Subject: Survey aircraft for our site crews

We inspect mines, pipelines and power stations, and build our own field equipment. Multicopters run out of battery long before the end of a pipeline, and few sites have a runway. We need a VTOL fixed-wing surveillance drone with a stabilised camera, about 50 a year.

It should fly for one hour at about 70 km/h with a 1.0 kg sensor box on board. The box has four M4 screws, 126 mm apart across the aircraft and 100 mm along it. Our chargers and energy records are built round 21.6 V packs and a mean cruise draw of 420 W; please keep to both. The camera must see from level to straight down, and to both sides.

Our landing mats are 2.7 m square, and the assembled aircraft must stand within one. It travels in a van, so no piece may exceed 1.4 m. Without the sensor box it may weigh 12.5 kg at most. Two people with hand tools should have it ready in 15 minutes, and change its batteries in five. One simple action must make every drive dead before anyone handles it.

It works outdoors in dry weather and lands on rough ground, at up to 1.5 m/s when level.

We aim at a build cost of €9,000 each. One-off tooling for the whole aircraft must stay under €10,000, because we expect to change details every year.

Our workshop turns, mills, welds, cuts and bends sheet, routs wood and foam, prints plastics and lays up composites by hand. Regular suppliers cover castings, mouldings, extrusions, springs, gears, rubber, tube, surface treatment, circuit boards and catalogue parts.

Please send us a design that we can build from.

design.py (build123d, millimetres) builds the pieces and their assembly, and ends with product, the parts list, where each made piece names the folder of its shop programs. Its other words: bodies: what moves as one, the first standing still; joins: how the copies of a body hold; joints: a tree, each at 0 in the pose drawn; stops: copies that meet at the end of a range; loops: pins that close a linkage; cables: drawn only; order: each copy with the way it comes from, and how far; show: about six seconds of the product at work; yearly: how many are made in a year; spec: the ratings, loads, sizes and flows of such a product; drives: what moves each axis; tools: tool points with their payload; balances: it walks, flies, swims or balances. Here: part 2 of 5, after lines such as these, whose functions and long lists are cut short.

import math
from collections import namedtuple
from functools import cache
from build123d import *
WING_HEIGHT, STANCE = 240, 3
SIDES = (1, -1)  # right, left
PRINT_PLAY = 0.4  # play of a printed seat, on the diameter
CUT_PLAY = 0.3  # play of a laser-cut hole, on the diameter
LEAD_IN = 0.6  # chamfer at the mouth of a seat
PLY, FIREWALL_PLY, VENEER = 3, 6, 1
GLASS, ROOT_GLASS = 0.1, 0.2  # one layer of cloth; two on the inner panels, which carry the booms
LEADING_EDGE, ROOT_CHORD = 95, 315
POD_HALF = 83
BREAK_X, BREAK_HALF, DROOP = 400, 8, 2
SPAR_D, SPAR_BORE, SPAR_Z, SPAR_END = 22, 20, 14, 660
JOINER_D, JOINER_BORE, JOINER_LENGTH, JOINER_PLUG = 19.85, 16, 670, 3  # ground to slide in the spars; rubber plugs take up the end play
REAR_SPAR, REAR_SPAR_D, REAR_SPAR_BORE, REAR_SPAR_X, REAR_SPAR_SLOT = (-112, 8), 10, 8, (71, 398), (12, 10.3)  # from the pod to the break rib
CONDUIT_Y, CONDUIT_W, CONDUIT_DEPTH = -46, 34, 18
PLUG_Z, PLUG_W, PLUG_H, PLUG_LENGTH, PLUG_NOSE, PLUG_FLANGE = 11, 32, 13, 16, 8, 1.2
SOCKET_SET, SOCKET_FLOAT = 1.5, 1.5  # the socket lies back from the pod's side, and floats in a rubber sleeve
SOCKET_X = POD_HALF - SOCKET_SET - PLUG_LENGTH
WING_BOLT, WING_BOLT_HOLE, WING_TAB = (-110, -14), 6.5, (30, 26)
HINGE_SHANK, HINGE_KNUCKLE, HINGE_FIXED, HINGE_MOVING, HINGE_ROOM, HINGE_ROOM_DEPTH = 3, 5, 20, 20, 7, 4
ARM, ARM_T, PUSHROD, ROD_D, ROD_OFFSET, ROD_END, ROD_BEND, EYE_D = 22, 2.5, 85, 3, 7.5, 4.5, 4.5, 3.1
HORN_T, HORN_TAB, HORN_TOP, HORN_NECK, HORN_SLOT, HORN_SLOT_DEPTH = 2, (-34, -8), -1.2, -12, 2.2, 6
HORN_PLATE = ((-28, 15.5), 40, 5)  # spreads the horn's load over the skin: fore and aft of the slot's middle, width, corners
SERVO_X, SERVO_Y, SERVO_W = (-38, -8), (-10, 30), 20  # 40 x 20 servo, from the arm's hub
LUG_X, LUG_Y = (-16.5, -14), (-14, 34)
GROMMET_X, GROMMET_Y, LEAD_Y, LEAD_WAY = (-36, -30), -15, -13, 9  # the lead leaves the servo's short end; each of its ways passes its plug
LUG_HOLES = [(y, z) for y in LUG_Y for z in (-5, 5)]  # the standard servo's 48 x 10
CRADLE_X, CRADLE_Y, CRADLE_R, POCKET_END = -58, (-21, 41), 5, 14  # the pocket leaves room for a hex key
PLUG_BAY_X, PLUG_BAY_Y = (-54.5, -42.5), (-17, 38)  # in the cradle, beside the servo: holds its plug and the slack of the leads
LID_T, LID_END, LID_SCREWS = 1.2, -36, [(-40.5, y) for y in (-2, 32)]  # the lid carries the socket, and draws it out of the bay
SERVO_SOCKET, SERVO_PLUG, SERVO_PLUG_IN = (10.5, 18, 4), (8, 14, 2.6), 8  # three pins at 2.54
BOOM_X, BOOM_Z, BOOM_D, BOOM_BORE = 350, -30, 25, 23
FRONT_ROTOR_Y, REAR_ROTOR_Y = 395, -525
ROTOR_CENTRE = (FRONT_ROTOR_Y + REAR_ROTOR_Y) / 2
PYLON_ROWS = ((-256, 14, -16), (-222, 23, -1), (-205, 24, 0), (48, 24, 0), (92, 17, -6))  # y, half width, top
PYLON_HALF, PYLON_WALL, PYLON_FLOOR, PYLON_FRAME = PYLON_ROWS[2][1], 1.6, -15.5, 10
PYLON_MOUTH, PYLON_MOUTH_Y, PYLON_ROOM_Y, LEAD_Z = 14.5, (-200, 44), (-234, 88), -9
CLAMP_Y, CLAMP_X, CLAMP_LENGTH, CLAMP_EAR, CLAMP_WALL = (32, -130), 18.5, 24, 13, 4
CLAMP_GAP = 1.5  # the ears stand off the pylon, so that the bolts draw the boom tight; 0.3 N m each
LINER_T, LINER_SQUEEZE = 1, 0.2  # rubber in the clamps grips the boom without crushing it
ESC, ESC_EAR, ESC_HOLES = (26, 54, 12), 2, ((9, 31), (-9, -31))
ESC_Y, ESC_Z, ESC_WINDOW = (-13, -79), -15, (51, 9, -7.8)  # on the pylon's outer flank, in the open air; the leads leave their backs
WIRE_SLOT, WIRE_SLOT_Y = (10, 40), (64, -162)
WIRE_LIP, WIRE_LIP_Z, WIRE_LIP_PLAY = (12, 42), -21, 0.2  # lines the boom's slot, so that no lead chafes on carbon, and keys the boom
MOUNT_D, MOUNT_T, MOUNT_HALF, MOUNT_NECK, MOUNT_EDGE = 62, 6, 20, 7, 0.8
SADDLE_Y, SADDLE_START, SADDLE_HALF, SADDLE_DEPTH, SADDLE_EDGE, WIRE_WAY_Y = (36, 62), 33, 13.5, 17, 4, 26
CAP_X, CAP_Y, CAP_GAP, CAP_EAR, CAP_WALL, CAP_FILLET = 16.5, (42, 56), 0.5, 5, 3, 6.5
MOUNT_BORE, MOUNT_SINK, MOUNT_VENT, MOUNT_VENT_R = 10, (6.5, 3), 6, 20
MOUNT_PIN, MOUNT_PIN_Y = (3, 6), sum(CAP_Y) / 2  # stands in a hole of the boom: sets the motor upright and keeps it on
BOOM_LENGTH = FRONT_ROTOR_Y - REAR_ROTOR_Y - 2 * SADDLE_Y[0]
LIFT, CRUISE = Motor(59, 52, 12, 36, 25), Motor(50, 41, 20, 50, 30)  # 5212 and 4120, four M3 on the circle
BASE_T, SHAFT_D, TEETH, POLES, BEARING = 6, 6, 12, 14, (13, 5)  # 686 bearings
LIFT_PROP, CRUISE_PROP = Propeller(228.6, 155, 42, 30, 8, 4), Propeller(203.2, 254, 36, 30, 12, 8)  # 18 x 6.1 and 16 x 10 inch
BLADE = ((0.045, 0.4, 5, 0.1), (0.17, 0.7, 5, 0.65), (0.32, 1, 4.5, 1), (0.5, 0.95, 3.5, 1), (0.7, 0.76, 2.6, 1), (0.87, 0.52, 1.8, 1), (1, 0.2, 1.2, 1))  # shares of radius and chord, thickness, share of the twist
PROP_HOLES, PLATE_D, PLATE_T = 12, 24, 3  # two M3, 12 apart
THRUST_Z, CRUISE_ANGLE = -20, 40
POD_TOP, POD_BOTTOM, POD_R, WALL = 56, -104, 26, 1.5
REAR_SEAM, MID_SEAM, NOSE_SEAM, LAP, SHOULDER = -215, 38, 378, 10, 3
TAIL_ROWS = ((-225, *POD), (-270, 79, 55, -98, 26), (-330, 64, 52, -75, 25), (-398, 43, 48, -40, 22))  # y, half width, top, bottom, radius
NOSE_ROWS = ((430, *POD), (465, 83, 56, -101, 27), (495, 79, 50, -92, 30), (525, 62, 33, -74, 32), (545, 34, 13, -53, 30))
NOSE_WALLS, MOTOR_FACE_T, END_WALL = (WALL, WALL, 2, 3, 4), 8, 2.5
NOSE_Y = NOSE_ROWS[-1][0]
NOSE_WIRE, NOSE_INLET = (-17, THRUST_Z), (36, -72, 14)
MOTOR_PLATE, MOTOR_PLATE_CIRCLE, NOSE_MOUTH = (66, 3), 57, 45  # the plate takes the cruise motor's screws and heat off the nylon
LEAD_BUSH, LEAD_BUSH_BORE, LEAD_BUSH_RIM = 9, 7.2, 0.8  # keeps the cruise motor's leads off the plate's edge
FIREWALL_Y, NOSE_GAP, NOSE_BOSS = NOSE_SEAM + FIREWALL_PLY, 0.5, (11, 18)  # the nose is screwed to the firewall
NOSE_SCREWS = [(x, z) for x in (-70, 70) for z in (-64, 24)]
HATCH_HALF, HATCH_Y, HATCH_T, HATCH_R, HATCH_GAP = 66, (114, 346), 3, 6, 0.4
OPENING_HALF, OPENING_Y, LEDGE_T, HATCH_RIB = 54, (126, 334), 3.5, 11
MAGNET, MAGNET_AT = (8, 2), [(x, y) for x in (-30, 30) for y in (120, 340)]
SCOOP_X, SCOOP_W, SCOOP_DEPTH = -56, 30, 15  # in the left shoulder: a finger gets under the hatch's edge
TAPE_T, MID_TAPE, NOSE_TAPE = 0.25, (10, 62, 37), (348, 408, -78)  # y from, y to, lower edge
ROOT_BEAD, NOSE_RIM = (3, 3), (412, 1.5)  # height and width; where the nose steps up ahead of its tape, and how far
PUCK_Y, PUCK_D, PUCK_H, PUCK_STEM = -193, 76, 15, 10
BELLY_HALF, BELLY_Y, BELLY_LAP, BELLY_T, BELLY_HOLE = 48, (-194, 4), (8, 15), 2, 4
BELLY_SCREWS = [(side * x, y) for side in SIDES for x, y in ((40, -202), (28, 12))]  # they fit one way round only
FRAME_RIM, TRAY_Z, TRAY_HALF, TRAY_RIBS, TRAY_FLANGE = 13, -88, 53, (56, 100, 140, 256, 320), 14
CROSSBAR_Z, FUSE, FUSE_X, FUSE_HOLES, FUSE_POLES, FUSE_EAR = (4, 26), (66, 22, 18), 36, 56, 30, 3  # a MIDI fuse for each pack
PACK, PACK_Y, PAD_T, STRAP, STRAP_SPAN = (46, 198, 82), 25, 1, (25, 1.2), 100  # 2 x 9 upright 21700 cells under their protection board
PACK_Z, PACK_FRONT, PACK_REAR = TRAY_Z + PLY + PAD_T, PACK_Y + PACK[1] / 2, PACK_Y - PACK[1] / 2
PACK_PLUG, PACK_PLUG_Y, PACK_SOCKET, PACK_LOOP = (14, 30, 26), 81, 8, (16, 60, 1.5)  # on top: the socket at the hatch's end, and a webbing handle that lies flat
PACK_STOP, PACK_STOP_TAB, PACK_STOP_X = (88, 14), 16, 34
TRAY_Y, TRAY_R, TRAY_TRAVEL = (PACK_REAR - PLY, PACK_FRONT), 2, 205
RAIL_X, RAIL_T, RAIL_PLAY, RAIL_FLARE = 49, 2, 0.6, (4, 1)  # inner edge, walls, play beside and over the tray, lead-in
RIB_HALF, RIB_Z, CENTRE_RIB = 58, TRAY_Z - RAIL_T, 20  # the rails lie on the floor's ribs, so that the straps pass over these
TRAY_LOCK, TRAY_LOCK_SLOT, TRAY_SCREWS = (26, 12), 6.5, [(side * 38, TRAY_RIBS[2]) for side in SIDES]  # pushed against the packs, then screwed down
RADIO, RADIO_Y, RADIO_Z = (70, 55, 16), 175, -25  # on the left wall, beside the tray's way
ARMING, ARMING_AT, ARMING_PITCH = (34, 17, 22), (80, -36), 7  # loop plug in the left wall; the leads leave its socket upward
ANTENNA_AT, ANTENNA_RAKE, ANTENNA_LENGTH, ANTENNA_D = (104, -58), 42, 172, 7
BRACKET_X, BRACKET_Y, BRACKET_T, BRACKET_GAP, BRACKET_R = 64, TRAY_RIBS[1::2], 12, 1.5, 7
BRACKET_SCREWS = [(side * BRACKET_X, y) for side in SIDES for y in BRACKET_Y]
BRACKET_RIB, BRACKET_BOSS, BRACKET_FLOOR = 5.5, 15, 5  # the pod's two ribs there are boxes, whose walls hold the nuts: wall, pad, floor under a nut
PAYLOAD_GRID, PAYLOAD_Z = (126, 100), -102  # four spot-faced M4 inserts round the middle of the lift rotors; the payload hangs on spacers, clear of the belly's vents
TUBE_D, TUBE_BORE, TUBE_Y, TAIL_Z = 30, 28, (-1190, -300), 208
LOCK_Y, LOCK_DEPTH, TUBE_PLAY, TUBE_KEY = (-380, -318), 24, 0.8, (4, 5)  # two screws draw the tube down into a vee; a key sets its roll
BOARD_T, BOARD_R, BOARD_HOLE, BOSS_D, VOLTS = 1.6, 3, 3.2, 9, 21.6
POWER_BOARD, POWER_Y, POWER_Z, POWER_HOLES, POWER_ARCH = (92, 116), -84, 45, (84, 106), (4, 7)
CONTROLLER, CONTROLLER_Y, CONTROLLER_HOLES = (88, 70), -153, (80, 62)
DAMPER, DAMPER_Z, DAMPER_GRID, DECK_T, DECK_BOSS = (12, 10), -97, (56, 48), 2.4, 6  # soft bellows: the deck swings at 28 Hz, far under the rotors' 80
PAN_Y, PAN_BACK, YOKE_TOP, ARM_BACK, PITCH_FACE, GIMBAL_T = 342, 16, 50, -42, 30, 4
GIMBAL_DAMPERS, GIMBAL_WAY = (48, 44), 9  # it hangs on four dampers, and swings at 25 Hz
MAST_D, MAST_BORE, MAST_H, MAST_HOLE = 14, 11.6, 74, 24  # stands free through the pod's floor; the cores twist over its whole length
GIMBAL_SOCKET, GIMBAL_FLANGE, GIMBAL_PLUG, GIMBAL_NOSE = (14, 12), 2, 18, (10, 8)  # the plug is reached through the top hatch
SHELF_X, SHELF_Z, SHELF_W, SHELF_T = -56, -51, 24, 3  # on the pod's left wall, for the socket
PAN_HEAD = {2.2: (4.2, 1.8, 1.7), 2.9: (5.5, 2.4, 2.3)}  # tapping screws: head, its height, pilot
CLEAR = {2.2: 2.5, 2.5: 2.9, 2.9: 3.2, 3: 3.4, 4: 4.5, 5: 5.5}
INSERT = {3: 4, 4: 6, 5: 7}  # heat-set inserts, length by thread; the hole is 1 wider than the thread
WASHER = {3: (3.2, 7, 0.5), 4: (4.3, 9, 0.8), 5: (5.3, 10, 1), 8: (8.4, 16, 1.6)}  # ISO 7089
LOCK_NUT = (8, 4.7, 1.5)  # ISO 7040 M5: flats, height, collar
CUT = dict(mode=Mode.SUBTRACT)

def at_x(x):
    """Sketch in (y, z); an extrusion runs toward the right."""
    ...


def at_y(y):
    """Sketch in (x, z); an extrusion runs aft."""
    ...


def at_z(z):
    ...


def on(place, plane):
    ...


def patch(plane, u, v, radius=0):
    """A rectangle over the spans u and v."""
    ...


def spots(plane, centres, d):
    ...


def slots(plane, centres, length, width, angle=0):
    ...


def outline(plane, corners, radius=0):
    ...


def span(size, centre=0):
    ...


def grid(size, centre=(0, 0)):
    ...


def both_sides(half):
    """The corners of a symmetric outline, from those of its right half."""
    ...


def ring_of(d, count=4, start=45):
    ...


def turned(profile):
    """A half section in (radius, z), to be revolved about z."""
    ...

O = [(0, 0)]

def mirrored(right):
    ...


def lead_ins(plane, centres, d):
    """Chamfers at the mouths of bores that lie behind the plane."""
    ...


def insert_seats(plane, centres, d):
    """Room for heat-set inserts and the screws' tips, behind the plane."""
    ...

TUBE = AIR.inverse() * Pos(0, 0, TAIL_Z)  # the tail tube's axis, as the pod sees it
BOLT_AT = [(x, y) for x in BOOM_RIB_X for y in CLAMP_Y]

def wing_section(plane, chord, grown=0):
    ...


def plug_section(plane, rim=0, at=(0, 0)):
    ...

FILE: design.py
def make_servo_cradle():
    with BuildPart() as cradle:
        extrude(patch(at_z(-SERVO_W / 2), (CRADLE_X, POCKET_END), CRADLE_Y, CRADLE_R), SERVO_W)
        split(bisect_by=at_x(LUG_X[0]), keep=Keep.BOTTOM)
        extrude(patch(at_z(-SERVO_W / 2), (SERVO_X[0] - 0.5, 0), (SERVO_Y[0] - 0.3, SERVO_Y[1] + 0.3)), SERVO_W, **CUT)
        add(insert_seats(at_x(LUG_X[0]), LUG_HOLES, 3), **CUT)
        extrude(patch(at_z(-SERVO_W / 2), (sum(PLUG_BAY_X) / 2, GROMMET_X[1] + 2), (GROMMET_Y - 2, LEAD_Y + LEAD_WAY / 2)), SERVO_W, **CUT)
        extrude(patch(at_z(-SERVO_W / 2), PLUG_BAY_X, PLUG_BAY_Y, 3), SERVO_W, **CUT)
        extrude(spots(at_x(CRADLE_X), [(LEAD_Y, 0)], LEAD_WAY), sum(PLUG_BAY_X) / 2 - CRADLE_X, **CUT)
        extrude(spots(at_z(-SERVO_W / 2), LID_SCREWS, PAN_HEAD[2.2][2]), SERVO_W, **CUT)
    return cradle.part


def make_plug_lid():
    with BuildPart() as lid:
        extrude(patch(Plane.XY, (CRADLE_X, LID_END), CRADLE_Y, CRADLE_R), LID_T / 2, both=True)
        extrude(spots(Plane.XY, LID_SCREWS, CLEAR[2.2]), LID_T, both=True, **CUT)
    return lid.part


def make_servo_socket():
    """From its mouth."""
    wide, long, thick = SERVO_SOCKET
    with BuildPart() as socket:
        extrude(patch(at_y(0), span(wide), span(thick), 0.5), -long)
        extrude(patch(at_y(0), span(SERVO_PLUG[0] - 0.06), span(SERVO_PLUG[2] - 0.06), 0.3), -SERVO_PLUG_IN, **CUT)
    return socket.part


def make_servo_plug():
    wide, long, thick = SERVO_PLUG
    with BuildPart() as plug:
        extrude(patch(at_y(SERVO_PLUG_IN), span(wide), span(thick), 0.33), long)
        chamfer(plug.edges().group_by(Axis.Y)[-1], 0.25)
    return plug.part


def make_horn():
    with BuildPart() as horn:
        extrude(outline(at_x(-HORN_T / 2), [(HORN_TAB[0], HORN_TOP), (HORN_TAB[1], HORN_TOP), (HORN_TAB[1], HORN_NECK), (3, -ARM + 2), (-2, -ARM - 3), (HORN_TAB[0], HORN_NECK)]), HORN_T)
        extrude(spots(at_x(-HORN_T / 2), [(0, -ARM)], 10), HORN_T)
        extrude(spots(at_x(-HORN_T / 2), [(0, -ARM)], EYE_D), HORN_T, **CUT)
    return horn.part


def make_horn_plate():
    along, wide, radius = HORN_PLATE
    with BuildPart() as plate:
        extrude(patch(Plane.XY, along, span(wide), radius), HORN_T)
        extrude(patch(Plane.XY, span(HORN_TAB[1] - HORN_TAB[0] + 0.6), span(HORN_T + CUT_PLAY)), HORN_T, **CUT)
    return plate.part


def make_pushrod():
    with BuildPart() as rod:
        with BuildLine() as path:
            FilletPolyline((-ROD_END, 0), (ROD_OFFSET, 0), (ROD_OFFSET, PUSHROD), (-ROD_END, PUSHROD), radius=ROD_BEND)
        sweep(spots(at_x(-ROD_END), O, ROD_D), path=path.wire())
    return rod.part


def make_keeper():
    with BuildPart() as keeper:
        extrude(spots(at_x(-ARM_T / 2 - 0.15), O, 9.7), -1.3)
        extrude(spots(at_x(-ARM_T / 2 - 0.35), O, 8), -1.3, **CUT)
        extrude(spots(at_x(0), O, ROD_D - 0.08), -ROD_END, **CUT)
    return keeper.part


def make_hinge_fork():
    with BuildPart() as fork:
        extrude(spots(at_y(HINGE_FIXED), O, HINGE_SHANK), HINGE_FIXED - 3)
        extrude(patch(at_x(0), (0, 3.8), span(HINGE_SHANK)), 2, both=True)
        extrude(spots(at_x(0), O, HINGE_KNUCKLE), 2, both=True)
        extrude(spots(at_x(0), O, HINGE_KNUCKLE + 0.6), 0.9, both=True, **CUT)
        extrude(spots(at_x(0), O, 1.2), 2, both=True)
    return fork.part


def make_hinge_blade():
    with BuildPart() as blade:
        extrude(spots(at_y(-3.2), O, HINGE_SHANK), HINGE_MOVING - 3.2)
        extrude(patch(at_x(0), (-3.8, 0), span(2.4)), 0.8, both=True)
        extrude(spots(at_x(0), O, HINGE_KNUCKLE), 0.8, both=True)
        extrude(spots(at_x(0), O, 1.3), 1, both=True, **CUT)
    return blade.part


# ================================================================ lift booms
def pylon_section(y, half, top, inset=0):
    return patch(at_y(y), span(2 * (half - inset)), (BOOM_Z + inset, top - ROOT_GLASS - inset))


def make_pylon():
    """Sits between wing and boom, and carries two speed controllers on its outer flank."""
    bolts, (long, high, window_z) = [(x - BOOM_X, y) for x, y in BOLT_AT], ESC_WINDOW
    pilots = {side: [(centre + y, ESC_Z - side * x) for centre in ESC_Y for x, y in ESC_HOLES] for side in SIDES}
    with BuildPart() as room:
        loft([pylon_section(*row, PYLON_WALL) for row in PYLON_ROWS], ruled=True)
        extrude(patch(at_z(0), span(2 * PYLON_HALF), PYLON_ROOM_Y), BOOM_Z, mode=Mode.INTERSECT)
        extrude(patch(at_z(LEAD_Z), span(2 * PYLON_MOUTH), PYLON_MOUTH_Y, 6), -LEAD_Z)
        extrude(spots(at_y(200), [(0, BOOM_Z)], 2 * (PYLON_FLOOR - BOOM_Z)), 600, **CUT)
        for y in CLAMP_Y:
            extrude(patch(at_z(0), span(2 * PYLON_HALF), span(PYLON_FRAME, y)), BOOM_Z, **CUT)
        for side in SIDES:
            extrude(spots(at_x(side * PYLON_HALF), pilots[side], 6), -side * 6, **CUT)
    with BuildPart() as pylon:
        loft([pylon_section(*row) for row in PYLON_ROWS], ruled=True)
        extrude(spots(at_y(200), [(0, BOOM_Z)], BOOM_D), 600, **CUT)
        add(room.part, **CUT)
        for y in CLAMP_Y:
            extrude(slots(at_y(y), [(0, LEAD_Z)], 16, 8), PYLON_FRAME / 2, both=True, **CUT)
        extrude(patch(at_z(LEAD_Z), span(18), (CLAMP_Y[1] + CLAMP_LENGTH / 2, CLAMP_Y[0] - CLAMP_LENGTH / 2), 6), BOOM_Z, **CUT)
        extrude(slots(at_x(0), [(y, window_z) for y in ESC_Y], long, high), PYLON_HALF, both=True, **CUT)
        extrude(slots(at_z(PYLON_FLOOR), [(0, y) for y in WIRE_SLOT_Y], WIRE_LIP[1], WIRE_LIP[0], 90), WIRE_LIP_Z - PYLON_FLOOR)
        extrude(slots(at_z(LEAD_Z - 4), [(0, y) for y in WIRE_SLOT_Y], WIRE_SLOT[1], WIRE_SLOT[0], 90), BOOM_Z, **CUT)
        extrude(spots(at_z(0), bolts, CLEAR[4]), BOOM_Z, **CUT)
        for side in SIDES:
            extrude(spots(at_x(side * PYLON_HALF), pilots[side], PAN_HEAD[2.2][2]), -side * 6, **CUT)
    return pylon.part


def make_boom_clamp():
    with BuildPart() as clamp:
        with BuildSketch(at_y(CLAMP_LENGTH / 2)):
            Circle(BOOM_D / 2 + CLAMP_WALL)
            Rectangle(2 * PYLON_HALF, CLAMP_EAR, align=(Align.CENTER, Align.MAX))
            Circle(BOOM_D / 2 + LINER_T - LINER_SQUEEZE, **CUT)
        extrude(amount=CLAMP_LENGTH)
        split(bisect_by=at_z(-CLAMP_GAP), keep=Keep.BOTTOM)
        extrude(spots(at_z(0), [(-CLAMP_X, 0), (CLAMP_X, 0)], CLEAR[4]), -BOOM_D, **CUT)
    return clamp.part


def make_clamp_liner():
    with BuildPart() as liner:
        with BuildSketch(at_y(0)):
            Circle(BOOM_D / 2 + LINER_T - LINER_SQUEEZE)
            Circle(BOOM_D / 2 - LINER_SQUEEZE, **CUT)
        extrude(amount=CLAMP_LENGTH / 2 - 2, both=True)
        split(bisect_by=at_z(-CLAMP_GAP - 0.5), keep=Keep.BOTTOM)
    return liner.part


def make_lift_boom():
    with BuildPart() as boom:
        with BuildSketch(at_y(ROTOR_CENTRE)):
            Circle(BOOM_D / 2)
            Circle(BOOM_BORE / 2, **CUT)
        extrude(amount=BOOM_LENGTH / 2, both=True)
        extrude(slots(at_z(0), [(0, y) for y in WIRE_SLOT_Y], WIRE_LIP[1] + 0.6, WIRE_LIP[0] + WIRE_LIP_PLAY, 90), BOOM_D, **CUT)
        extrude(spots(at_z(0), [(0, FRONT_ROTOR_Y - MOUNT_PIN_Y), (0, REAR_ROTOR_Y + MOUNT_PIN_Y)], MOUNT_PIN[0] + 0.1), -BOOM_D, **CUT)
    return boom.part


def make_speed_controller():
    with BuildPart() as esc:
        extrude(patch(Plane.XY, span(ESC[0]), span(ESC[1]), 2), ESC[2])
        extrude(slots(Plane.XY, [(x, y - math.copysign(2, y)) for x, y in ESC_HOLES], 11, 7, 90), ESC_EAR)
        extrude(spots(Plane.XY, ESC_HOLES, CLEAR[2.2]), ESC_EAR, **CUT)
        with BuildSketch(at_z(ESC[2])):
            with GridLocations(4, 0, 6, 1):
                Rectangle(2, ESC[1])
        extrude(amount=-3, **CUT)
    return esc.part


def mount_outline():
    with BuildSketch() as sketch:
        Circle(MOUNT_D / 2)
        Rectangle(2 * MOUNT_HALF, SADDLE_Y[1], align=(Align.CENTER, Align.MIN))
        fillet(sketch.vertices().filter_by_position(Axis.Y, 1, MOUNT_D / 2), MOUNT_NECK)
        fillet(sketch.vertices().group_by(Axis.Y)[-1], 2)
    return sketch.sketch


CAP_SCREWS = [(x, y) for x in (-CAP_X, CAP_X) for y in CAP_Y]
MOUNT_VENTS = [(-MOUNT_VENT_R, 0), (0, -MOUNT_VENT_R), (MOUNT_VENT_R, 0)]


def make_motor_mount():
    """The motor hangs under the disc; the boom lies in the saddle, its axis in the top face."""
    low, high = SADDLE_HALF - SADDLE_EDGE, SADDLE_DEPTH - SADDLE_EDGE
    with BuildPart() as mount:
        extrude(mount_outline(), -MOUNT_T)
        chamfer(mount.edges().group_by(Axis.Z)[-1], MOUNT_EDGE)
        saddle = [(SADDLE_HALF, -MOUNT_T), (SADDLE_HALF, -high), (low, -SADDLE_DEPTH)]
        extrude(outline(at_y(SADDLE_Y[1]), saddle + [(-x, z) for x, z in saddle[::-1]]), SADDLE_Y[1] - SADDLE_START)
        extrude(spots(at_y(SADDLE_Y[1]), O, BOOM_D), SADDLE_Y[1] - SADDLE_Y[0], **CUT)
        extrude(spots(at_y(SADDLE_Y[1]), O, BOOM_BORE), SADDLE_Y[1] - WIRE_WAY_Y, **CUT)
        Hole(MOUNT_BORE / 2)
        with Locations(*ring_of(LIFT.circle)):
            CounterBoreHole(CLEAR[3] / 2, MOUNT_SINK[0] / 2, MOUNT_SINK[1])
        with Locations(*MOUNT_VENTS):
            Hole(MOUNT_VENT / 2)
        with Locations(*CAP_SCREWS):
            Hole(CLEAR[3] / 2)
        with Locations((0, MOUNT_PIN_Y)):
            Hole(MOUNT_PIN[0] / 2)
    return mount.part


def cap_section():
    with BuildSketch(at_y(SADDLE_Y[1])) as sketch:
        Circle(BOOM_D / 2 + CAP_WALL)
        Rectangle(2 * MOUNT_HALF, 2 * (CAP_GAP + CAP_EAR))
        fillet(sketch.vertices().filter_by(lambda v: 10 < abs(v.X) < MOUNT_HALF - 1 and v.Y > 1), CAP_FILLET)
        Circle(BOOM_D / 2, **CUT)
        with Locations((0, CAP_GAP)):
            Rectangle(60, 30, align=(Align.CENTER, Align.MAX), **CUT)
    return sketch.sketch


def make_mount_cap():
    with BuildPart() as cap:
        extrude(cap_section(), SADDLE_Y[1] - SADDLE_Y[0])
        extrude(spots(at_z(0), CAP_SCREWS, 3), BOOM_D, **CUT)  # M3
    return cap.part


# ================================================================ motors and propellers
# A motor stands on z = 0, its shaft along z and its leads toward y
def core_z(motor):
    return (motor.length - motor.stack) / 2


def make_motor_stator(motor):
    with BuildPart() as stator:
        revolve(turned([(BEARING[0] / 2, 0), (motor.bell / 2 - 2, 0), (motor.bell / 2 - 0.5, 1.5), (motor.bell / 2 - 0.5, BASE_T), (9, BASE_T), (9, motor.length - 8), (BEARING[0] / 2, motor.length - 8)]), Axis.Z)
        with BuildSketch(at_z(core_z(motor))):
            Circle(motor.core / 2)
            Circle(motor.core / 2 - 1.5, **CUT)
            with PolarLocations(motor.core / 2, TEETH, 180 / TEETH):
                Rectangle(6, 1.6, **CUT)
            with PolarLocations(motor.core / 4 + 4, TEETH):
                Rectangle(motor.core / 2 - 9, 2.4)
            Circle(11)
            Circle(8, **CUT)
        extrude(amount=motor.stack)
        extrude(spots(Plane.XY, ring_of(motor.circle), 3), BASE_T, **CUT)
        extrude(spots(Plane.XY, ring_of(motor.bell - 16, start=0)[::2], 8), BASE_T, **CUT)
    return stator.part


def make_motor_winding(motor):
    with BuildPart() as winding:
        for k in range(TEETH):
            tooth = on(Rot(0, 0, k * 360 / TEETH), at_x(12))
            extrude(patch(tooth, span(6), span(motor.stack + 6, motor.length / 2), 2.5), motor.core / 2 - 14.5)
            extrude(patch(tooth, span(2.4), span(motor.stack, motor.length / 2)), motor.core / 2, **CUT)
        revolve(outline(Plane.XZ, [(r, core_z(motor) - z) for r, z in ((13, 1), (16, 1), (16, 4), (13, 4))]), Axis.Z)
    return winding.part


def make_motor_bearing():
    with BuildPart() as bearing:
        r, w = BEARING[0] / 2, BEARING[1]
        revolve(turned([(SHAFT_D / 2, 0), (4.1, 0), (4.1, 0.4), (5.4, 0.4), (5.4, 0), (r, 0), (r, w), (5.4, w), (5.4, w - 0.4), (4.1, w - 0.4), (4.1, w), (SHAFT_D / 2, w)]), Axis.Z)
    return bearing.part


def make_motor_rotor(motor, propeller):
    r, top, shaft = motor.bell / 2, motor.length, SHAFT_D / 2 - 0.02
    with BuildPart() as rotor:
        revolve(turned([(0, 0.2), (4, 0.2), (4, 0.9), (shaft, 0.9), (shaft, top - 8), (4, top - 8), (4, top - 7), (r - 1.2, top - 7), (r - 1.2, BASE_T + 1),
                        (r, BASE_T + 1), (r, top - 6), (r - 2, top - 4), (12, top - 4), (11, top), (0, top)]), Axis.Z)
        with BuildSketch(at_z(core_z(motor))):  # magnets
            Circle(r - 1)
            Circle(motor.core / 2 + 0.4, **CUT)
            with PolarLocations(r, POLES):
                Rectangle(12, 2, **CUT)
        extrude(amount=motor.stack)
        extrude(spots(at_z(top), ring_of(r + 11, 6, 30), r - 17), -7, **CUT)
        if motor is LIFT:
            extrude(spots(at_z(top), O, propeller.bore - 0.05), propeller.thick - 1)
            extrude(spots(at_z(top), ring_of(PROP_HOLES, 2, 0), 3), -6.5, **CUT)
        else:
            extrude(spots(at_z(top), O, propeller.bore), propeller.thick + 14)
    return rotor.part


def blade_section(propeller, hand, station, chord, thick, twist):
    r, c = station * propeller.radius, hand * chord * propeller.chord
    angle = twist * math.degrees(math.atan(propeller.pitch / (2 * math.pi * max(r, 0.3 * propeller.radius))))
    with BuildSketch(on(Rot(hand * angle, 0, 0), at_x(r))) as sketch:
        with BuildLine():
            for z in (0.85 * thick, -0.3 * thick):
                Bezier((0.45 * c, 0), (0.45 * c, z), (-0.1 * c, z), (-0.55 * c, 0))
        make_face()
    return sketch.sketch


def make_propeller(propeller, hand):
    """Blades along x, thrust along z; hand 1 turns anticlockwise about z."""
    with BuildPart() as blade:
        loft([blade_section(propeller, hand, *row) for row in BLADE])
    with BuildPart() as prop:
        Cylinder(propeller.hub / 2, propeller.thick, rotation=(0, 0, 90))
        with PolarLocations(0, 2):
            add(blade.part)
        Hole(propeller.bore / 2 + 0.03)
        if propeller is LIFT_PROP:
            with Locations(*ring_of(PROP_HOLES, 2, 0)):
                Hole(1.6)
    return prop.part


def make_propeller_plate():
    with BuildPart() as plate:
        extrude(spots(Plane.XY, O, PLATE_D), PLATE_T)
        extrude(spots(Plane.XY, ring_of(PROP_HOLES, 2, 0), CLEAR[3]), PLATE_T, **CUT)
    return plate.part


def make_motor_plate():
    with BuildPart() as plate:
        extrude(spots(Plane.XY, O, MOTOR_PLATE[0]), MOTOR_PLATE[1])
        Hole(6)
        with Locations(*ring_of(CRUISE.circle), *ring_of(MOTOR_PLATE_CIRCLE)):
            Hole(CLEAR[3] / 2)
        with Locations(*ring_of(-2 * NOSE_WIRE[0], 2, 0)):  # the leads' way, and a vent
            Hole(LEAD_BUSH / 2)
    return plate.part


def make_lead_bush():
    bore, grip, rim = LEAD_BUSH_BORE / 2, LEAD_BUSH / 2 + 0.1, LEAD_BUSH / 2 + LEAD_BUSH_RIM
    with BuildPart() as bush:
        revolve(turned([(bore, -1), (rim, -1), (rim, 0), (grip, 0), (grip, MOTOR_PLATE[1]), (bore, MOTOR_PLATE[1])]), Axis.Z)
    return bush.part


# ================================================================ pod
def pod_section(y, half=POD_HALF, top=POD_TOP, bottom=POD_BOTTOM, radius=POD_R, inset=0):
    return patch(at_y(y), span(2 * (half - inset)), (bottom + inset, top - inset), radius - inset)


def pod_body(y, inset=0):
    """The pod's parallel part over the span y."""
    with BuildPart() as body:
        extrude(pod_section(max(y), inset=inset), abs(y[1] - y[0]))
    return body.part


LIP_INSET = WALL + PRINT_PLAY / 2
FRAME_INSET = LIP_INSET + WALL + CUT_PLAY


def lap(seam, way):
    """The lip that the next section slides over, with a shoulder for the plywood frame inside it"""
    with BuildPart() as lip:
        add(pod_body((seam, seam + way * LAP), LIP_INSET))
        chamfer(lip.edges().group_by(Axis.Y)[-(way > 0)], LEAD_IN)
        add(pod_body((seam, seam + way * LAP), LIP_INSET + WALL), **CUT)
        add(pod_body((seam, seam - way * SHOULDER), WALL / 2))
        add(pod_body((seam, seam - way * SHOULDER), LIP_INSET + WALL + 2.5), **CUT)
    return lip.part


def floor_bosses(centres, d):
    with BuildPart() as bosses:
        extrude(spots(at_z(POD_BOTTOM), centres, 2 * d + 3), INSERT[d] + 4.5)
    return bosses.part


def floor_rib(y, boxed=False):
    """Across the floor, under the rails: a tee, or a box that takes the leg bracket's nuts"""
    between = LOCK_NUT[0] + PRINT_PLAY
    with BuildSketch(at_y(y)) as web:
        add(outline(Plane.XY, both_sides([(RIB_HALF + 6, RIB_Z), (POD_HALF, POD_BOTTOM + POD_R + 12), (POD_HALF, POD_BOTTOM)])))
        fillet(web.vertices().filter_by_position(Axis.Y, RIB_Z - 1, RIB_Z + 1), 13)
    with BuildPart() as rib:
        extrude(web.sketch, between / 2 + BRACKET_RIB if boxed else 1, both=True)
        if boxed:
            hollow = [(RIB_HALF - 6, RIB_Z - WALL), (RIB_HALF - 6, 0), (POD_HALF, 0), (POD_HALF, POD_BOTTOM + WALL)]
            extrude(outline(at_y(y), both_sides(hollow)), between / 2, both=True, **CUT)
        else:
            extrude(spots(at_y(y + 1), [(0, POD_BOTTOM + 8)], 8), 2, **CUT)
            flange = [(TRAY_FLANGE / 2, 0), (TRAY_FLANGE / 2, WALL), (1, WALL + 2.5)]
            extrude(outline(at_x(0), [(y + way * u, RIB_Z - v) for way in SIDES for u, v in flange[::way]]), RIB_HALF, both=True)
        add(pod_body(span(2 * TRAY_FLANGE, y), WALL / 2), mode=Mode.INTERSECT)
    return rib.part


def tray_rails(y, foot=RIB_Z, lipped=True):
    """A pair over the span y, standing on the height foot. Lips hold the tray down, and flare at the front"""
    wall, lip, (lead, flare) = TRAY_HALF + RAIL_PLAY, TRAY_Z + PLY + RAIL_PLAY, RAIL_FLARE
    groove = lambda at, wider=0: patch(at_y(at), span(2 * (wall + wider)), (TRAY_Z - wider, lip + wider))
    with BuildPart() as rails:
        for side in SIDES:
            extrude(patch(at_y(y[1]), (side * RAIL_X, side * (wall + RAIL_T)), (RIB_Z, lip + RAIL_T * lipped)), y[1] - y[0])
            extrude(patch(at_y(y[1]), (side * wall, side * (wall + RAIL_T)), (foot, TRAY_Z)), y[1] - y[0])
        extrude(groove(y[1]), y[1] - TRAY_Y[0], **CUT)
        if lipped:
            loft([groove(y[1] - lead), groove(y[1], flare)], **CUT)
    return rails.part


def belly(z=POD_BOTTOM):
    """Faces down; its points are (x, -y)."""
    return Plane((0, 0, z), x_dir=(1, 0, 0), z_dir=(0, 0, -1))


def from_below(centres):
    return [(x, -y) for x, y in centres]


NOSE_FACE = Plane((0, NOSE_Y, THRUST_Z), x_dir=(1, 0, 0), z_dir=(0, 1, 0))
GIMBAL_DAMPER_AT = grid(GIMBAL_DAMPERS, (0, PAN_Y))
POWER_AT, DAMPER_AT, PAYLOAD_AT = grid(POWER_HOLES, (0, POWER_Y)), grid(DAMPER_GRID, (0, CONTROLLER_Y)), grid(PAYLOAD_GRID, (0, ROTOR_CENTRE))

def make_nose():
    with BuildPart() as room:
        loft([pod_section(*row, inset=wall) for row, wall in zip(NOSE_ROWS, NOSE_WALLS)])
        add(pod_body((NOSE_SEAM, NOSE_ROWS[0][0]), WALL))
        split(bisect_by=at_y(NOSE_Y - MOTOR_FACE_T))
        for turn in (0, 90, 180, 270):  # webs behind the motor
            web = on(NOSE_FACE.location * Rot(0, 0, turn), at_y(1))
            extrude(outline(web, [(27, 0), (27, -12), (80, -75), (100, -75), (100, 0)]), 2, **CUT)
    with BuildPart() as nose:
        loft([pod_section(*row) for row in NOSE_ROWS])
        add(pod_body((NOSE_SEAM + NOSE_GAP, NOSE_ROWS[0][0])))
        loft([pod_section(NOSE_RIM[0], inset=-NOSE_RIM[1]), pod_section(*NOSE_ROWS[0])])
        add(room.part, **CUT)
        extrude(spots(at_y(FIREWALL_Y), NOSE_SCREWS, NOSE_BOSS[0]), -NOSE_BOSS[1])  # bosses, each on a rib that clears the lap
        for x, z in NOSE_SCREWS:
            wall, start = math.copysign(POD_HALF - WALL / 2, x), NOSE_SEAM + LAP + 1
            extrude(outline(at_z(z), [(x, start), (wall, start), (wall, NOSE_ROWS[0][0] - 2), (x, FIREWALL_Y + NOSE_BOSS[1])]), 2, both=True)
        add(insert_seats(at_y(FIREWALL_Y), NOSE_SCREWS, 4), **CUT)
        add(insert_seats(NOSE_FACE, ring_of(MOTOR_PLATE_CIRCLE), 3), **CUT)
        extrude(spots(NOSE_FACE, O, NOSE_MOUTH), -MOTOR_FACE_T, **CUT)
        extrude(slots(at_y(NOSE_Y), [(side * NOSE_INLET[0] / 1.5, NOSE_INLET[1]) for side in SIDES], NOSE_INLET[0] - 6, NOSE_INLET[2] - 4), 50, **CUT)  # cooling air
    return nose.part


def make_front_pod():
    """Takes in the battery tray through its hatch, and carries the tray's front end."""
    ledge, scoop = POD_TOP - HATCH_T, at_y(sum(HATCH_Y) / 2)
    with BuildPart() as inside:
        extrude(patch(at_z(ledge), span(2 * HATCH_HALF + 8), (HATCH_Y[0] - 3, HATCH_Y[1] + 3)), -LEDGE_T)
        extrude(patch(at_z(ledge), span(2 * HATCH_HALF + 8), (HATCH_Y[0] - 3, HATCH_Y[1] + 3)), HATCH_T)
        add([floor_rib(y, y in BRACKET_Y) for y in TRAY_RIBS])
        add(tray_rails((MID_SEAM + SHOULDER, OPENING_Y[0] - 2)))
        add(tray_rails((MID_SEAM + SHOULDER, TRAY_Y[1] + TRAY_TRAVEL), lipped=False))
        extrude(spots(at_z(RIB_Z), TRAY_SCREWS, TRAY_FLANGE - 2), POD_BOTTOM - RIB_Z)
        add(insert_seats(at_z(RIB_Z), TRAY_SCREWS, 4), **CUT)
        extrude(patch(at_z(SHELF_Z), (-POD_HALF - SHELF_W, SHELF_X + SHELF_W / 2), span(SHELF_W, PAN_Y), 4), -SHELF_T)
        for y in span(SHELF_W - 2, PAN_Y):
            extrude(outline(at_y(y), [(SHELF_X, SHELF_Z), (-POD_HALF, SHELF_Z), (-POD_HALF, SHELF_Z + SHELF_W)]), 1, both=True)
        extrude(patch(at_x(-POD_HALF), span(ARMING[0] + 5, ARMING_AT[0]), span(ARMING[1] + 5, ARMING_AT[1]), 3), 8)
        extrude(patch(scoop, (-2 * POD_HALF, SCOOP_X + WALL), (ledge - SCOOP_DEPTH - WALL, 2 * POD_TOP), 6 + WALL), SCOOP_W / 2 + WALL, both=True)
        add(pod_body((MID_SEAM, NOSE_SEAM), WALL / 2), mode=Mode.INTERSECT)
    with BuildPart() as pod:
        add(pod_body((MID_SEAM, NOSE_SEAM)))
        add(pod_body((MID_SEAM, NOSE_SEAM), WALL), **CUT)
        add([inside.part, lap(MID_SEAM, -1), lap(NOSE_SEAM, 1), floor_bosses(GIMBAL_DAMPER_AT, 3)])
        extrude(patch(at_z(ledge), span(2 * HATCH_HALF), HATCH_Y, HATCH_R), HATCH_T, **CUT)
        extrude(patch(at_z(ledge), span(2 * OPENING_HALF), OPENING_Y, HATCH_R), -LEDGE_T, **CUT)
        extrude(spots(at_z(ledge), MAGNET_AT, MAGNET[0] + PRINT_PLAY), -MAGNET[1], **CUT)
        extrude(patch(scoop, (-2 * POD_HALF, SCOOP_X), (ledge - SCOOP_DEPTH, 2 * POD_TOP), 6), SCOOP_W / 2, both=True, **CUT)
        extrude(spots(at_z(POD_BOTTOM), BRACKET_SCREWS, BRACKET_BOSS), BRACKET_FLOOR)
        extrude(spots(at_z(POD_BOTTOM), BRACKET_SCREWS, CLEAR[5]), BRACKET_FLOOR, **CUT)
        add(insert_seats(belly(), from_below(GIMBAL_DAMPER_AT), 3), **CUT)
        extrude(spots(at_z(POD_BOTTOM), [(0, PAN_Y)], MAST_HOLE), WALL, **CUT)
        extrude(spots(at_z(SHELF_Z), [(SHELF_X, PAN_Y)], GIMBAL_SOCKET[0] + PRINT_PLAY), -SHELF_T, **CUT)
        extrude(patch(at_x(-POD_HALF), span(ARMING[0] + PRINT_PLAY, ARMING_AT[0]), span(ARMING[1] + PRINT_PLAY, ARMING_AT[1]), 2), 8, **CUT)
        extrude(spots(at_x(0), [ANTENNA_AT], 6.5), POD_HALF, both=True, **CUT)
    return pod.part


@cache
def root_bead():
    """Blends the pod's side into the back of the right wing, and covers their seam."""
    (high, wide), gap = ROOT_BEAD, ROOT_GLASS + PRINT_PLAY
    with BuildPart() as bead:
        loft([wing_section(at_x(x), ROOT_CHORD, gap + rise) for x, rise in ((POD_HALF - WALL + 0.1, high), (POD_HALF + wide, 0.8))], ruled=True)
        extrude(wing_section(at_x(0), ROOT_CHORD, gap), BREAK_X, **CUT)
        extrude(patch(at_x(0), (REAR_SEAM, MID_TAPE[0] - 1), (1, POD_TOP)), BREAK_X, mode=Mode.INTERSECT)
    return bead.part


def make_centre_pod():
    """Carries the wings, the power board and the rear end of the battery tray."""
    plug = CONDUIT_Y, PLUG_Z
    with BuildPart() as arches:  # carry the power board, and stiffen the walls at the wings' roots
        for y in span(POWER_HOLES[1], POWER_Y):
            add(pod_body(span(POWER_ARCH[0], y), WALL / 2))
            add(pod_body(span(POWER_ARCH[0], y), POWER_ARCH[1]), **CUT)
        split(bisect_by=at_z(POD_BOTTOM + POD_R))
    with BuildPart() as pod:
        add(pod_body((REAR_SEAM, MID_SEAM)))
        add(pod_body((REAR_SEAM, MID_SEAM), WALL), **CUT)
        add([lap(REAR_SEAM, -1), floor_bosses(BELLY_SCREWS, 3)])
        extrude(spots(at_z(PAYLOAD_Z), PAYLOAD_AT, 13), INSERT[4] + 4.5)
        extrude(spots(at_z(PAYLOAD_Z), PAYLOAD_AT, 10), POD_BOTTOM - PAYLOAD_Z, **CUT)
        add(insert_seats(belly(PAYLOAD_Z), from_below(PAYLOAD_AT), 4), **CUT)
        add([root_bead(), mirrored(root_bead())])
        extrude(spots(at_x(0), [(0, SPAR_Z)], SPAR_BORE + 4), POD_HALF - WALL / 2, both=True)  # joiner sleeve
        add([arches.part, floor_rib(CENTRE_RIB), tray_rails((TRAY_Y[0] - 2 * RAIL_T, CENTRE_RIB + TRAY_FLANGE / 2), POD_BOTTOM + WALL / 2)])
        extrude(spots(at_z(POWER_Z), POWER_AT, BOSS_D - 1), POD_TOP - WALL / 2 - POWER_Z)
        add(insert_seats(belly(POWER_Z), from_below(POWER_AT), 3), **CUT)
        for side in SIDES:  # doubler, bosses and the seat of the wing's socket
            wall, face = at_x(side * (POD_HALF - WALL / 2)), at_x(side * POD_HALF)
            extrude(patch(wall, (REAR_SPAR[0] - 30, MID_SEAM - LAP - 3), (WING_BOLT[1] - 12, POD_TOP - POD_R), 8), -side * 3)
            extrude(spots(wall, [WING_BOLT], 14), -side * 13)
            extrude(spots(wall, [REAR_SPAR], 18), -side * 13)
            extrude(plug_section(at_x(side * (SOCKET_X - 2)), SOCKET_FLOAT + 2, plug), side * (PLUG_LENGTH + 2))
            add(insert_seats(Plane((side * POD_HALF, *WING_BOLT), z_dir=(side, 0, 0)), O, 5), **CUT)
            extrude(slots(face, [REAR_SPAR], *REAR_SPAR_SLOT), -side * 15, **CUT)
            for at, d in ((REAR_SPAR, REAR_SPAR_SLOT[1]), ((0, SPAR_Z), JOINER_D + PRINT_PLAY)):
                add(lead_ins(Plane((side * POD_HALF, *at), z_dir=(side, 0, 0)), O, d), **CUT)
            for rim, depth in ((SOCKET_FLOAT + 1, SOCKET_SET), (SOCKET_FLOAT, POD_HALF - SOCKET_X), (-1.5, POD_HALF / 2)):
                extrude(plug_section(face, rim, plug), -side * depth, **CUT)
        extrude(spots(at_x(0), [(0, SPAR_Z)], JOINER_D + PRINT_PLAY), POD_HALF, both=True, **CUT)
        extrude(patch(at_z(POD_BOTTOM), span(2 * BELLY_HALF), BELLY_Y, 6), WALL, **CUT)
        add(insert_seats(belly(), from_below(BELLY_SCREWS), 3), **CUT)
        extrude(spots(at_z(POD_TOP), [(0, PUCK_Y)], PUCK_STEM + 0.4), -WALL, **CUT)
    return pod.part


def make_rear_pod():
    """Narrows to the socket of the tail tube."""
    end, mouth, stop, screws = TAIL_ROWS[-1][0], on(TUBE, at_y(TUBE_Y[1] + 3)), on(TUBE, at_y(TUBE_Y[1])), [(0, y) for y in LOCK_Y]
    with BuildPart() as room:
        loft([pod_section(*row, inset=WALL + 0.1 * (k > 0)) for k, row in enumerate(TAIL_ROWS)])
        add(pod_body((REAR_SEAM, TAIL_ROWS[0][0]), WALL))
        split(bisect_by=at_y(end + END_WALL), keep=Keep.BOTTOM)
        extrude(spots(mouth, O, TUBE_D + 6), 120, **CUT)  # socket and its webs
        extrude(patch(mouth, span(200), span(1.8)), 120, **CUT)
        extrude(patch(mouth, span(1.8), span(240)), 120, **CUT)
        extrude(spots(on(TUBE, at_z(0)), screws, 15), -80, **CUT)
    with BuildPart() as pod:
        loft([pod_section(*row) for row in TAIL_ROWS])
        fillet(pod.edges().group_by(Axis.Y)[0], 2)
        add(pod_body((REAR_SEAM, TAIL_ROWS[0][0])))
        add(room.part, **CUT)
        with BuildSketch(stop):  # the two flats below are the vee
            Circle((TUBE_D + TUBE_PLAY) / 2)
            with PolarLocations(TUBE_D / 2, 2, -135, 180):
                Rectangle(2, TUBE_D, align=(Align.MIN, Align.CENTER), **CUT)
        extrude(amount=120, **CUT)
        extrude(patch(stop, span(TUBE_KEY[0]), (TUBE_BORE / 2 - 1, TUBE_D / 2 + 1)), TUBE_KEY[1])
        add(lead_ins(at_y(end), [(0, TUBE.position.Z - (end - TUBE.position.Y) * math.tan(math.radians(STANCE)))], TUBE_D + TUBE_PLAY), **CUT)
        extrude(spots(mouth, O, TUBE_BORE - 2), 5, **CUT)
        seat = on(TUBE, belly(-LOCK_DEPTH))
        extrude(spots(seat, from_below(screws), WASHER[5][1] + 1), 60, **CUT)
        extrude(spots(seat, from_below(screws), CLEAR[5]), -LOCK_DEPTH, **CUT)
    return pod.part


def make_hatch():
    with BuildPart() as hatch:
        extrude(patch(at_z(POD_TOP - HATCH_T), span(2 * (HATCH_HALF - HATCH_GAP)), (HATCH_Y[0] + HATCH_GAP, HATCH_Y[1] - HATCH_GAP), HATCH_R), 2 * HATCH_T)
        add(pod_body((MID_SEAM, NOSE_SEAM)), mode=Mode.INTERSECT)
        ribs = 2 * OPENING_HALF - 1, OPENING_Y[1] - OPENING_Y[0] - 1  # a ribbed spigot centres it in the opening
        extrude(patch(at_z(POD_TOP - HATCH_T), span(ribs[0]), span(ribs[1], sum(OPENING_Y) / 2), HATCH_R), -HATCH_RIB)
        chamfer(hatch.edges().group_by(Axis.Z)[0], LEAD_IN)
        with BuildSketch(at_z(POD_TOP - WALL)):
            cell = (ribs[0] - WALL) / 2, (ribs[1] - WALL) / 4
            with Locations((0, sum(OPENING_Y) / 2)), GridLocations(*cell, 2, 4):
                RectangleRounded(cell[0] - WALL, cell[1] - WALL, HATCH_R - WALL)
        extrude(amount=-HATCH_T - HATCH_RIB, **CUT)
        extrude(spots(at_z(POD_TOP - HATCH_T), MAGNET_AT, MAGNET[0] + PRINT_PLAY), MAGNET[1], **CUT)
    return hatch.part


def make_tape(start, end, edge):
    with BuildPart() as tape:
        add(pod_body((start, end), -TAPE_T))
        add(pod_body((start, end)), **CUT)
        split(bisect_by=at_z(edge))
    return tape.part


def make_belly_hatch():
    with BuildPart() as hatch:
        extrude(patch(at_z(POD_BOTTOM), span(2 * (BELLY_HALF + BELLY_LAP[0])), (BELLY_Y[0] - BELLY_LAP[1], BELLY_Y[1] + BELLY_LAP[1]), 10), -BELLY_T)
        chamfer(hatch.edges().group_by(Axis.Z)[0], 1)
        extrude(patch(at_z(POD_BOTTOM), span(2 * BELLY_HALF - 0.8), (BELLY_Y[0] + 0.4, BELLY_Y[1] - 0.4), 6), 4)
        chamfer(hatch.edges().group_by(Axis.Z)[-1], LEAD_IN)
        extrude(patch(at_z(POD_BOTTOM), span(2 * BELLY_HALF - 4), (BELLY_Y[0] + 2, BELLY_Y[1] - 2), 4.5), 4, **CUT)
        extrude(spots(at_z(POD_BOTTOM), DAMPER_AT, BOSS_D), DAMPER_Z - POD_BOTTOM)
        add(insert_seats(at_z(DAMPER_Z), DAMPER_AT, 3), **CUT)
        extrude(spots(at_z(POD_BOTTOM), BELLY_SCREWS, BELLY_HOLE), -BELLY_T, **CUT)
        extrude(slots(at_z(POD_BOTTOM), [(0, POWER_Y + step) for step in range(-36, 37, 12)], 36, 6), -BELLY_T, **CUT)  # cooling air leaves here
    return hatch.part


FUSE_Z = sum(CROSSBAR_Z) / 2
FUSE_SCREWS = [(x, FUSE_Z) for side in SIDES for x in span(FUSE_HOLES, side * FUSE_X)]
PACK_STOP_Y, STRAP_Y = PACK_REAR - PLY / 2, span(STRAP_SPAN, PACK_Y)


def make_bulkhead():
    with BuildPart() as frame:
        extrude(pod_section(0, inset=FRAME_INSET), PLY)
        extrude(pod_section(0, inset=FRAME_INSET + FRAME_RIM), PLY, **CUT)
        extrude(patch(at_y(0), span(2 * RIB_HALF), (RIB_Z, TRAY_Z + PLY), 1.5), PLY, **CUT)  # lets the battery tray through
        extrude(patch(at_y(0), span(2 * POD_HALF - FRAME_RIM), CROSSBAR_Z), PLY)
        extrude(spots(at_y(0), FUSE_SCREWS, CLEAR[3]), PLY, **CUT)
    return frame.part


def make_main_fuse():
    with BuildPart() as fuse:
        extrude(patch(Plane.XY, span(FUSE[0]), span(FUSE[1] - 8), 4), FUSE_EAR)
        extrude(patch(Plane.XY, span(FUSE_HOLES - 9), span(FUSE[1]), 3), FUSE[2])
        chamfer(fuse.edges().group_by(Axis.Z)[-1], 1.5)
        extrude(spots(Plane.XY, ring_of(FUSE_HOLES, 2, 0), CLEAR[3]), FUSE_EAR, **CUT)
    return fuse.part


FIREWALL_PILOTS = [(-y, THRUST_Z - x) for x, y in ESC_HOLES]


def make_firewall():
    with BuildPart() as wall:
        extrude(pod_section(0, inset=FRAME_INSET), FIREWALL_PLY)
        for z in ((THRUST_Z + 22, POD_TOP - 16), (POD_BOTTOM + 16, THRUST_Z - 22)):
            extrude(patch(at_y(0), span(116), z, 12), FIREWALL_PLY, **CUT)
        extrude(patch(at_y(0), (42, 68), span(26, THRUST_Z), 8), FIREWALL_PLY, **CUT)
        extrude(spots(at_y(0), FIREWALL_PILOTS, PAN_HEAD[2.2][2]), FIREWALL_PLY, **CUT)
        extrude(spots(at_y(0), NOSE_SCREWS, CLEAR[5]), FIREWALL_PLY, **CUT)
    return wall.part


def make_battery_tray():
    with BuildPart() as tray:
        extrude(patch(at_z(0), span(2 * TRAY_HALF), TRAY_Y, TRAY_R), PLY)
        extrude(slots(at_z(0), [(side * (PACK[0] + 1), y) for side in SIDES for y in STRAP_Y], STRAP[0] + 6, 4, 90), PLY, **CUT)
        for side in SIDES:
            extrude(patch(at_z(0), span(PACK_STOP_TAB + CUT_PLAY, side * PACK_STOP_X), span(PLY, PACK_STOP_Y)), PLY, **CUT)
    return tray.part


def make_tray_lock():
    """Drops between the rails ahead of packs and tray; its slots take up their end play"""
    long, high = TRAY_LOCK
    with BuildPart() as lock:
        extrude(patch(at_z(0), span(2 * RAIL_X - PRINT_PLAY), (PACK_FRONT, PACK_FRONT + long), TRAY_R), high)
        chamfer(lock.edges().group_by(Axis.Z)[0], LEAD_IN)
        extrude(slots(at_z(0), TRAY_SCREWS, TRAY_LOCK_SLOT, CLEAR[4], 90), high, **CUT)
        extrude(slots(at_z(0), [(0, PACK_FRONT + long / 2)], 56, long - 10), high, **CUT)  # finger hold
    return lock.part


def make_pack_stop():
    """Tabbed into the tray's rear edge"""
    with BuildPart() as stop:
        extrude(patch(at_y(PLY / 2), span(PACK_STOP[0]), (PLY, PLY + PACK_STOP[1]), 1), PLY)
        for side in SIDES:
            extrude(patch(at_y(PLY / 2), span(PACK_STOP_TAB, side * PACK_STOP_X), (0, PLY)), PLY)
    return stop.part


def make_grip_pad():
    with BuildPart() as pad:
        extrude(patch(at_z(0), span(2 * PACK[0] - 6), span(PACK[1], PACK_Y), 6), PAD_T)
        extrude(spots(at_z(0), [(x, y) for x in span(PACK[0]) for y in (PACK_Y - 72, PACK_Y - 24, PACK_Y + 24, PACK_Y + 72)], 28), PAD_T, **CUT)
    return pad.part


def make_battery():
    top, (wide, long, high) = PACK[2], PACK_LOOP
    socket = lambda rim: patch(at_z(top), span(PACK_PLUG[0] + 2 * rim), span(PACK_PLUG[1] + 2 * rim, PACK_PLUG_Y), 2 + rim)
    with BuildPart() as pack:
        extrude(patch(at_y(PACK[1] / 2), span(PACK[0]), (0, top), 4), PACK[1])
        extrude(patch(at_z(top), span(wide), span(long)), high)
        extrude(socket(2.5), PACK_SOCKET)
        extrude(socket(-0.03), PACK_SOCKET, **CUT)
    return pack.part


def make_battery_plug():
    with BuildPart() as plug:
        extrude(patch(Plane.XY, span(PACK_PLUG[0]), span(PACK_PLUG[1]), 2), PACK_PLUG[2])
        chamfer(plug.edges().filter_by(Plane.XY), LEAD_IN)
    return plug.part


def make_strap():
    with BuildPart() as strap:
        extrude(patch(at_y(0), span(2 * (PACK[0] + STRAP[1])), (TRAY_Z - STRAP[1], PACK_Z + PACK[2] + STRAP[1]), 1 + STRAP[1]), STRAP[0] / 2, both=True)
        extrude(patch(at_y(0), span(2 * PACK[0]), (TRAY_Z, PACK_Z + PACK[2]), 1), STRAP[0] / 2, both=True, **CUT)
    return strap.part


def make_radio():
    with BuildPart() as radio:
        extrude(patch(at_z(0), span(RADIO[0]), span(RADIO[1]), 4), RADIO[2])
        with BuildSketch(at_z(RADIO[2])):
            with GridLocations(6, 0, 9, 1):
                Rectangle(3, RADIO[1])
        extrude(amount=-4, **CUT)
    return radio.part


def make_antenna():
    """An SMA bulkhead stud along -z, a knuckle, and the whip along x."""
    with BuildPart() as antenna:
        revolve(turned([(0, -9), (3, -9), (3, 0), (5, 0), (5, 11), (3.5, 13), (0, 13)]), Axis.Z)
        loft([spots(at_x(x), [(0, 7)], d) for x, d in ((0, ANTENNA_D + 1), (ANTENNA_LENGTH - 2, ANTENNA_D - 2), (ANTENNA_LENGTH, ANTENNA_D - 4))], ruled=True)
    return antenna.part


def make_arming_socket():
    with BuildPart() as socket:
        extrude(patch(at_x(0), span(ARMING[0]), span(ARMING[1]), 2), ARMING[2])
        extrude(patch(at_x(0), span(ARMING[0] + 8), span(ARMING[1] + 6), 3), -2)
        extrude(patch(at_x(-2), span(ARMING[0] - 3), span(ARMING[1] - 3), 2), 10, **CUT)
    return socket.part


def make_arming_plug():
    with BuildPart() as plug:
        extrude(patch(at_x(-2), span(ARMING[0] - 2.94), span(ARMING[1] - 2.94), 2), 10)
        extrude(patch(at_x(-2), span(ARMING[0]), span(ARMING[1]), 3), -20)
        extrude(slots(at_z(0), [(-15, 0)], 13, 6, 90), ARMING[1], both=True, **CUT)
    return plug.part


def make_puck():
    r = PUCK_D / 2
    with BuildPart() as puck:
        with BuildSketch(Plane.XZ):
            with BuildLine():
                Polyline((0, PUCK_H), (0, -5), (PUCK_STEM / 2, -5), (PUCK_STEM / 2, 0), (r - 5, 0), (r - 1, 3), (r - 1, 6), (r, 6), (r, 9), (r - 1, 10), (r - 3, 10), (r - 3, 9), (r - 4, 9), (r - 4, 11))
                TangentArc((0, PUCK_H), (r - 4, 11), tangent=(1, 0))
            make_face()
        revolve(axis=Axis.Z)
        extrude(slots(at_z(PUCK_H), ring_of(2 * r - 18, 2, 0), 16, 4, 90), -3.5, **CUT)  # lamp windows
        extrude(spots(at_z(PUCK_H), [(0, -r + 12)], 7), -3, **CUT)  # safety button
    return puck.part
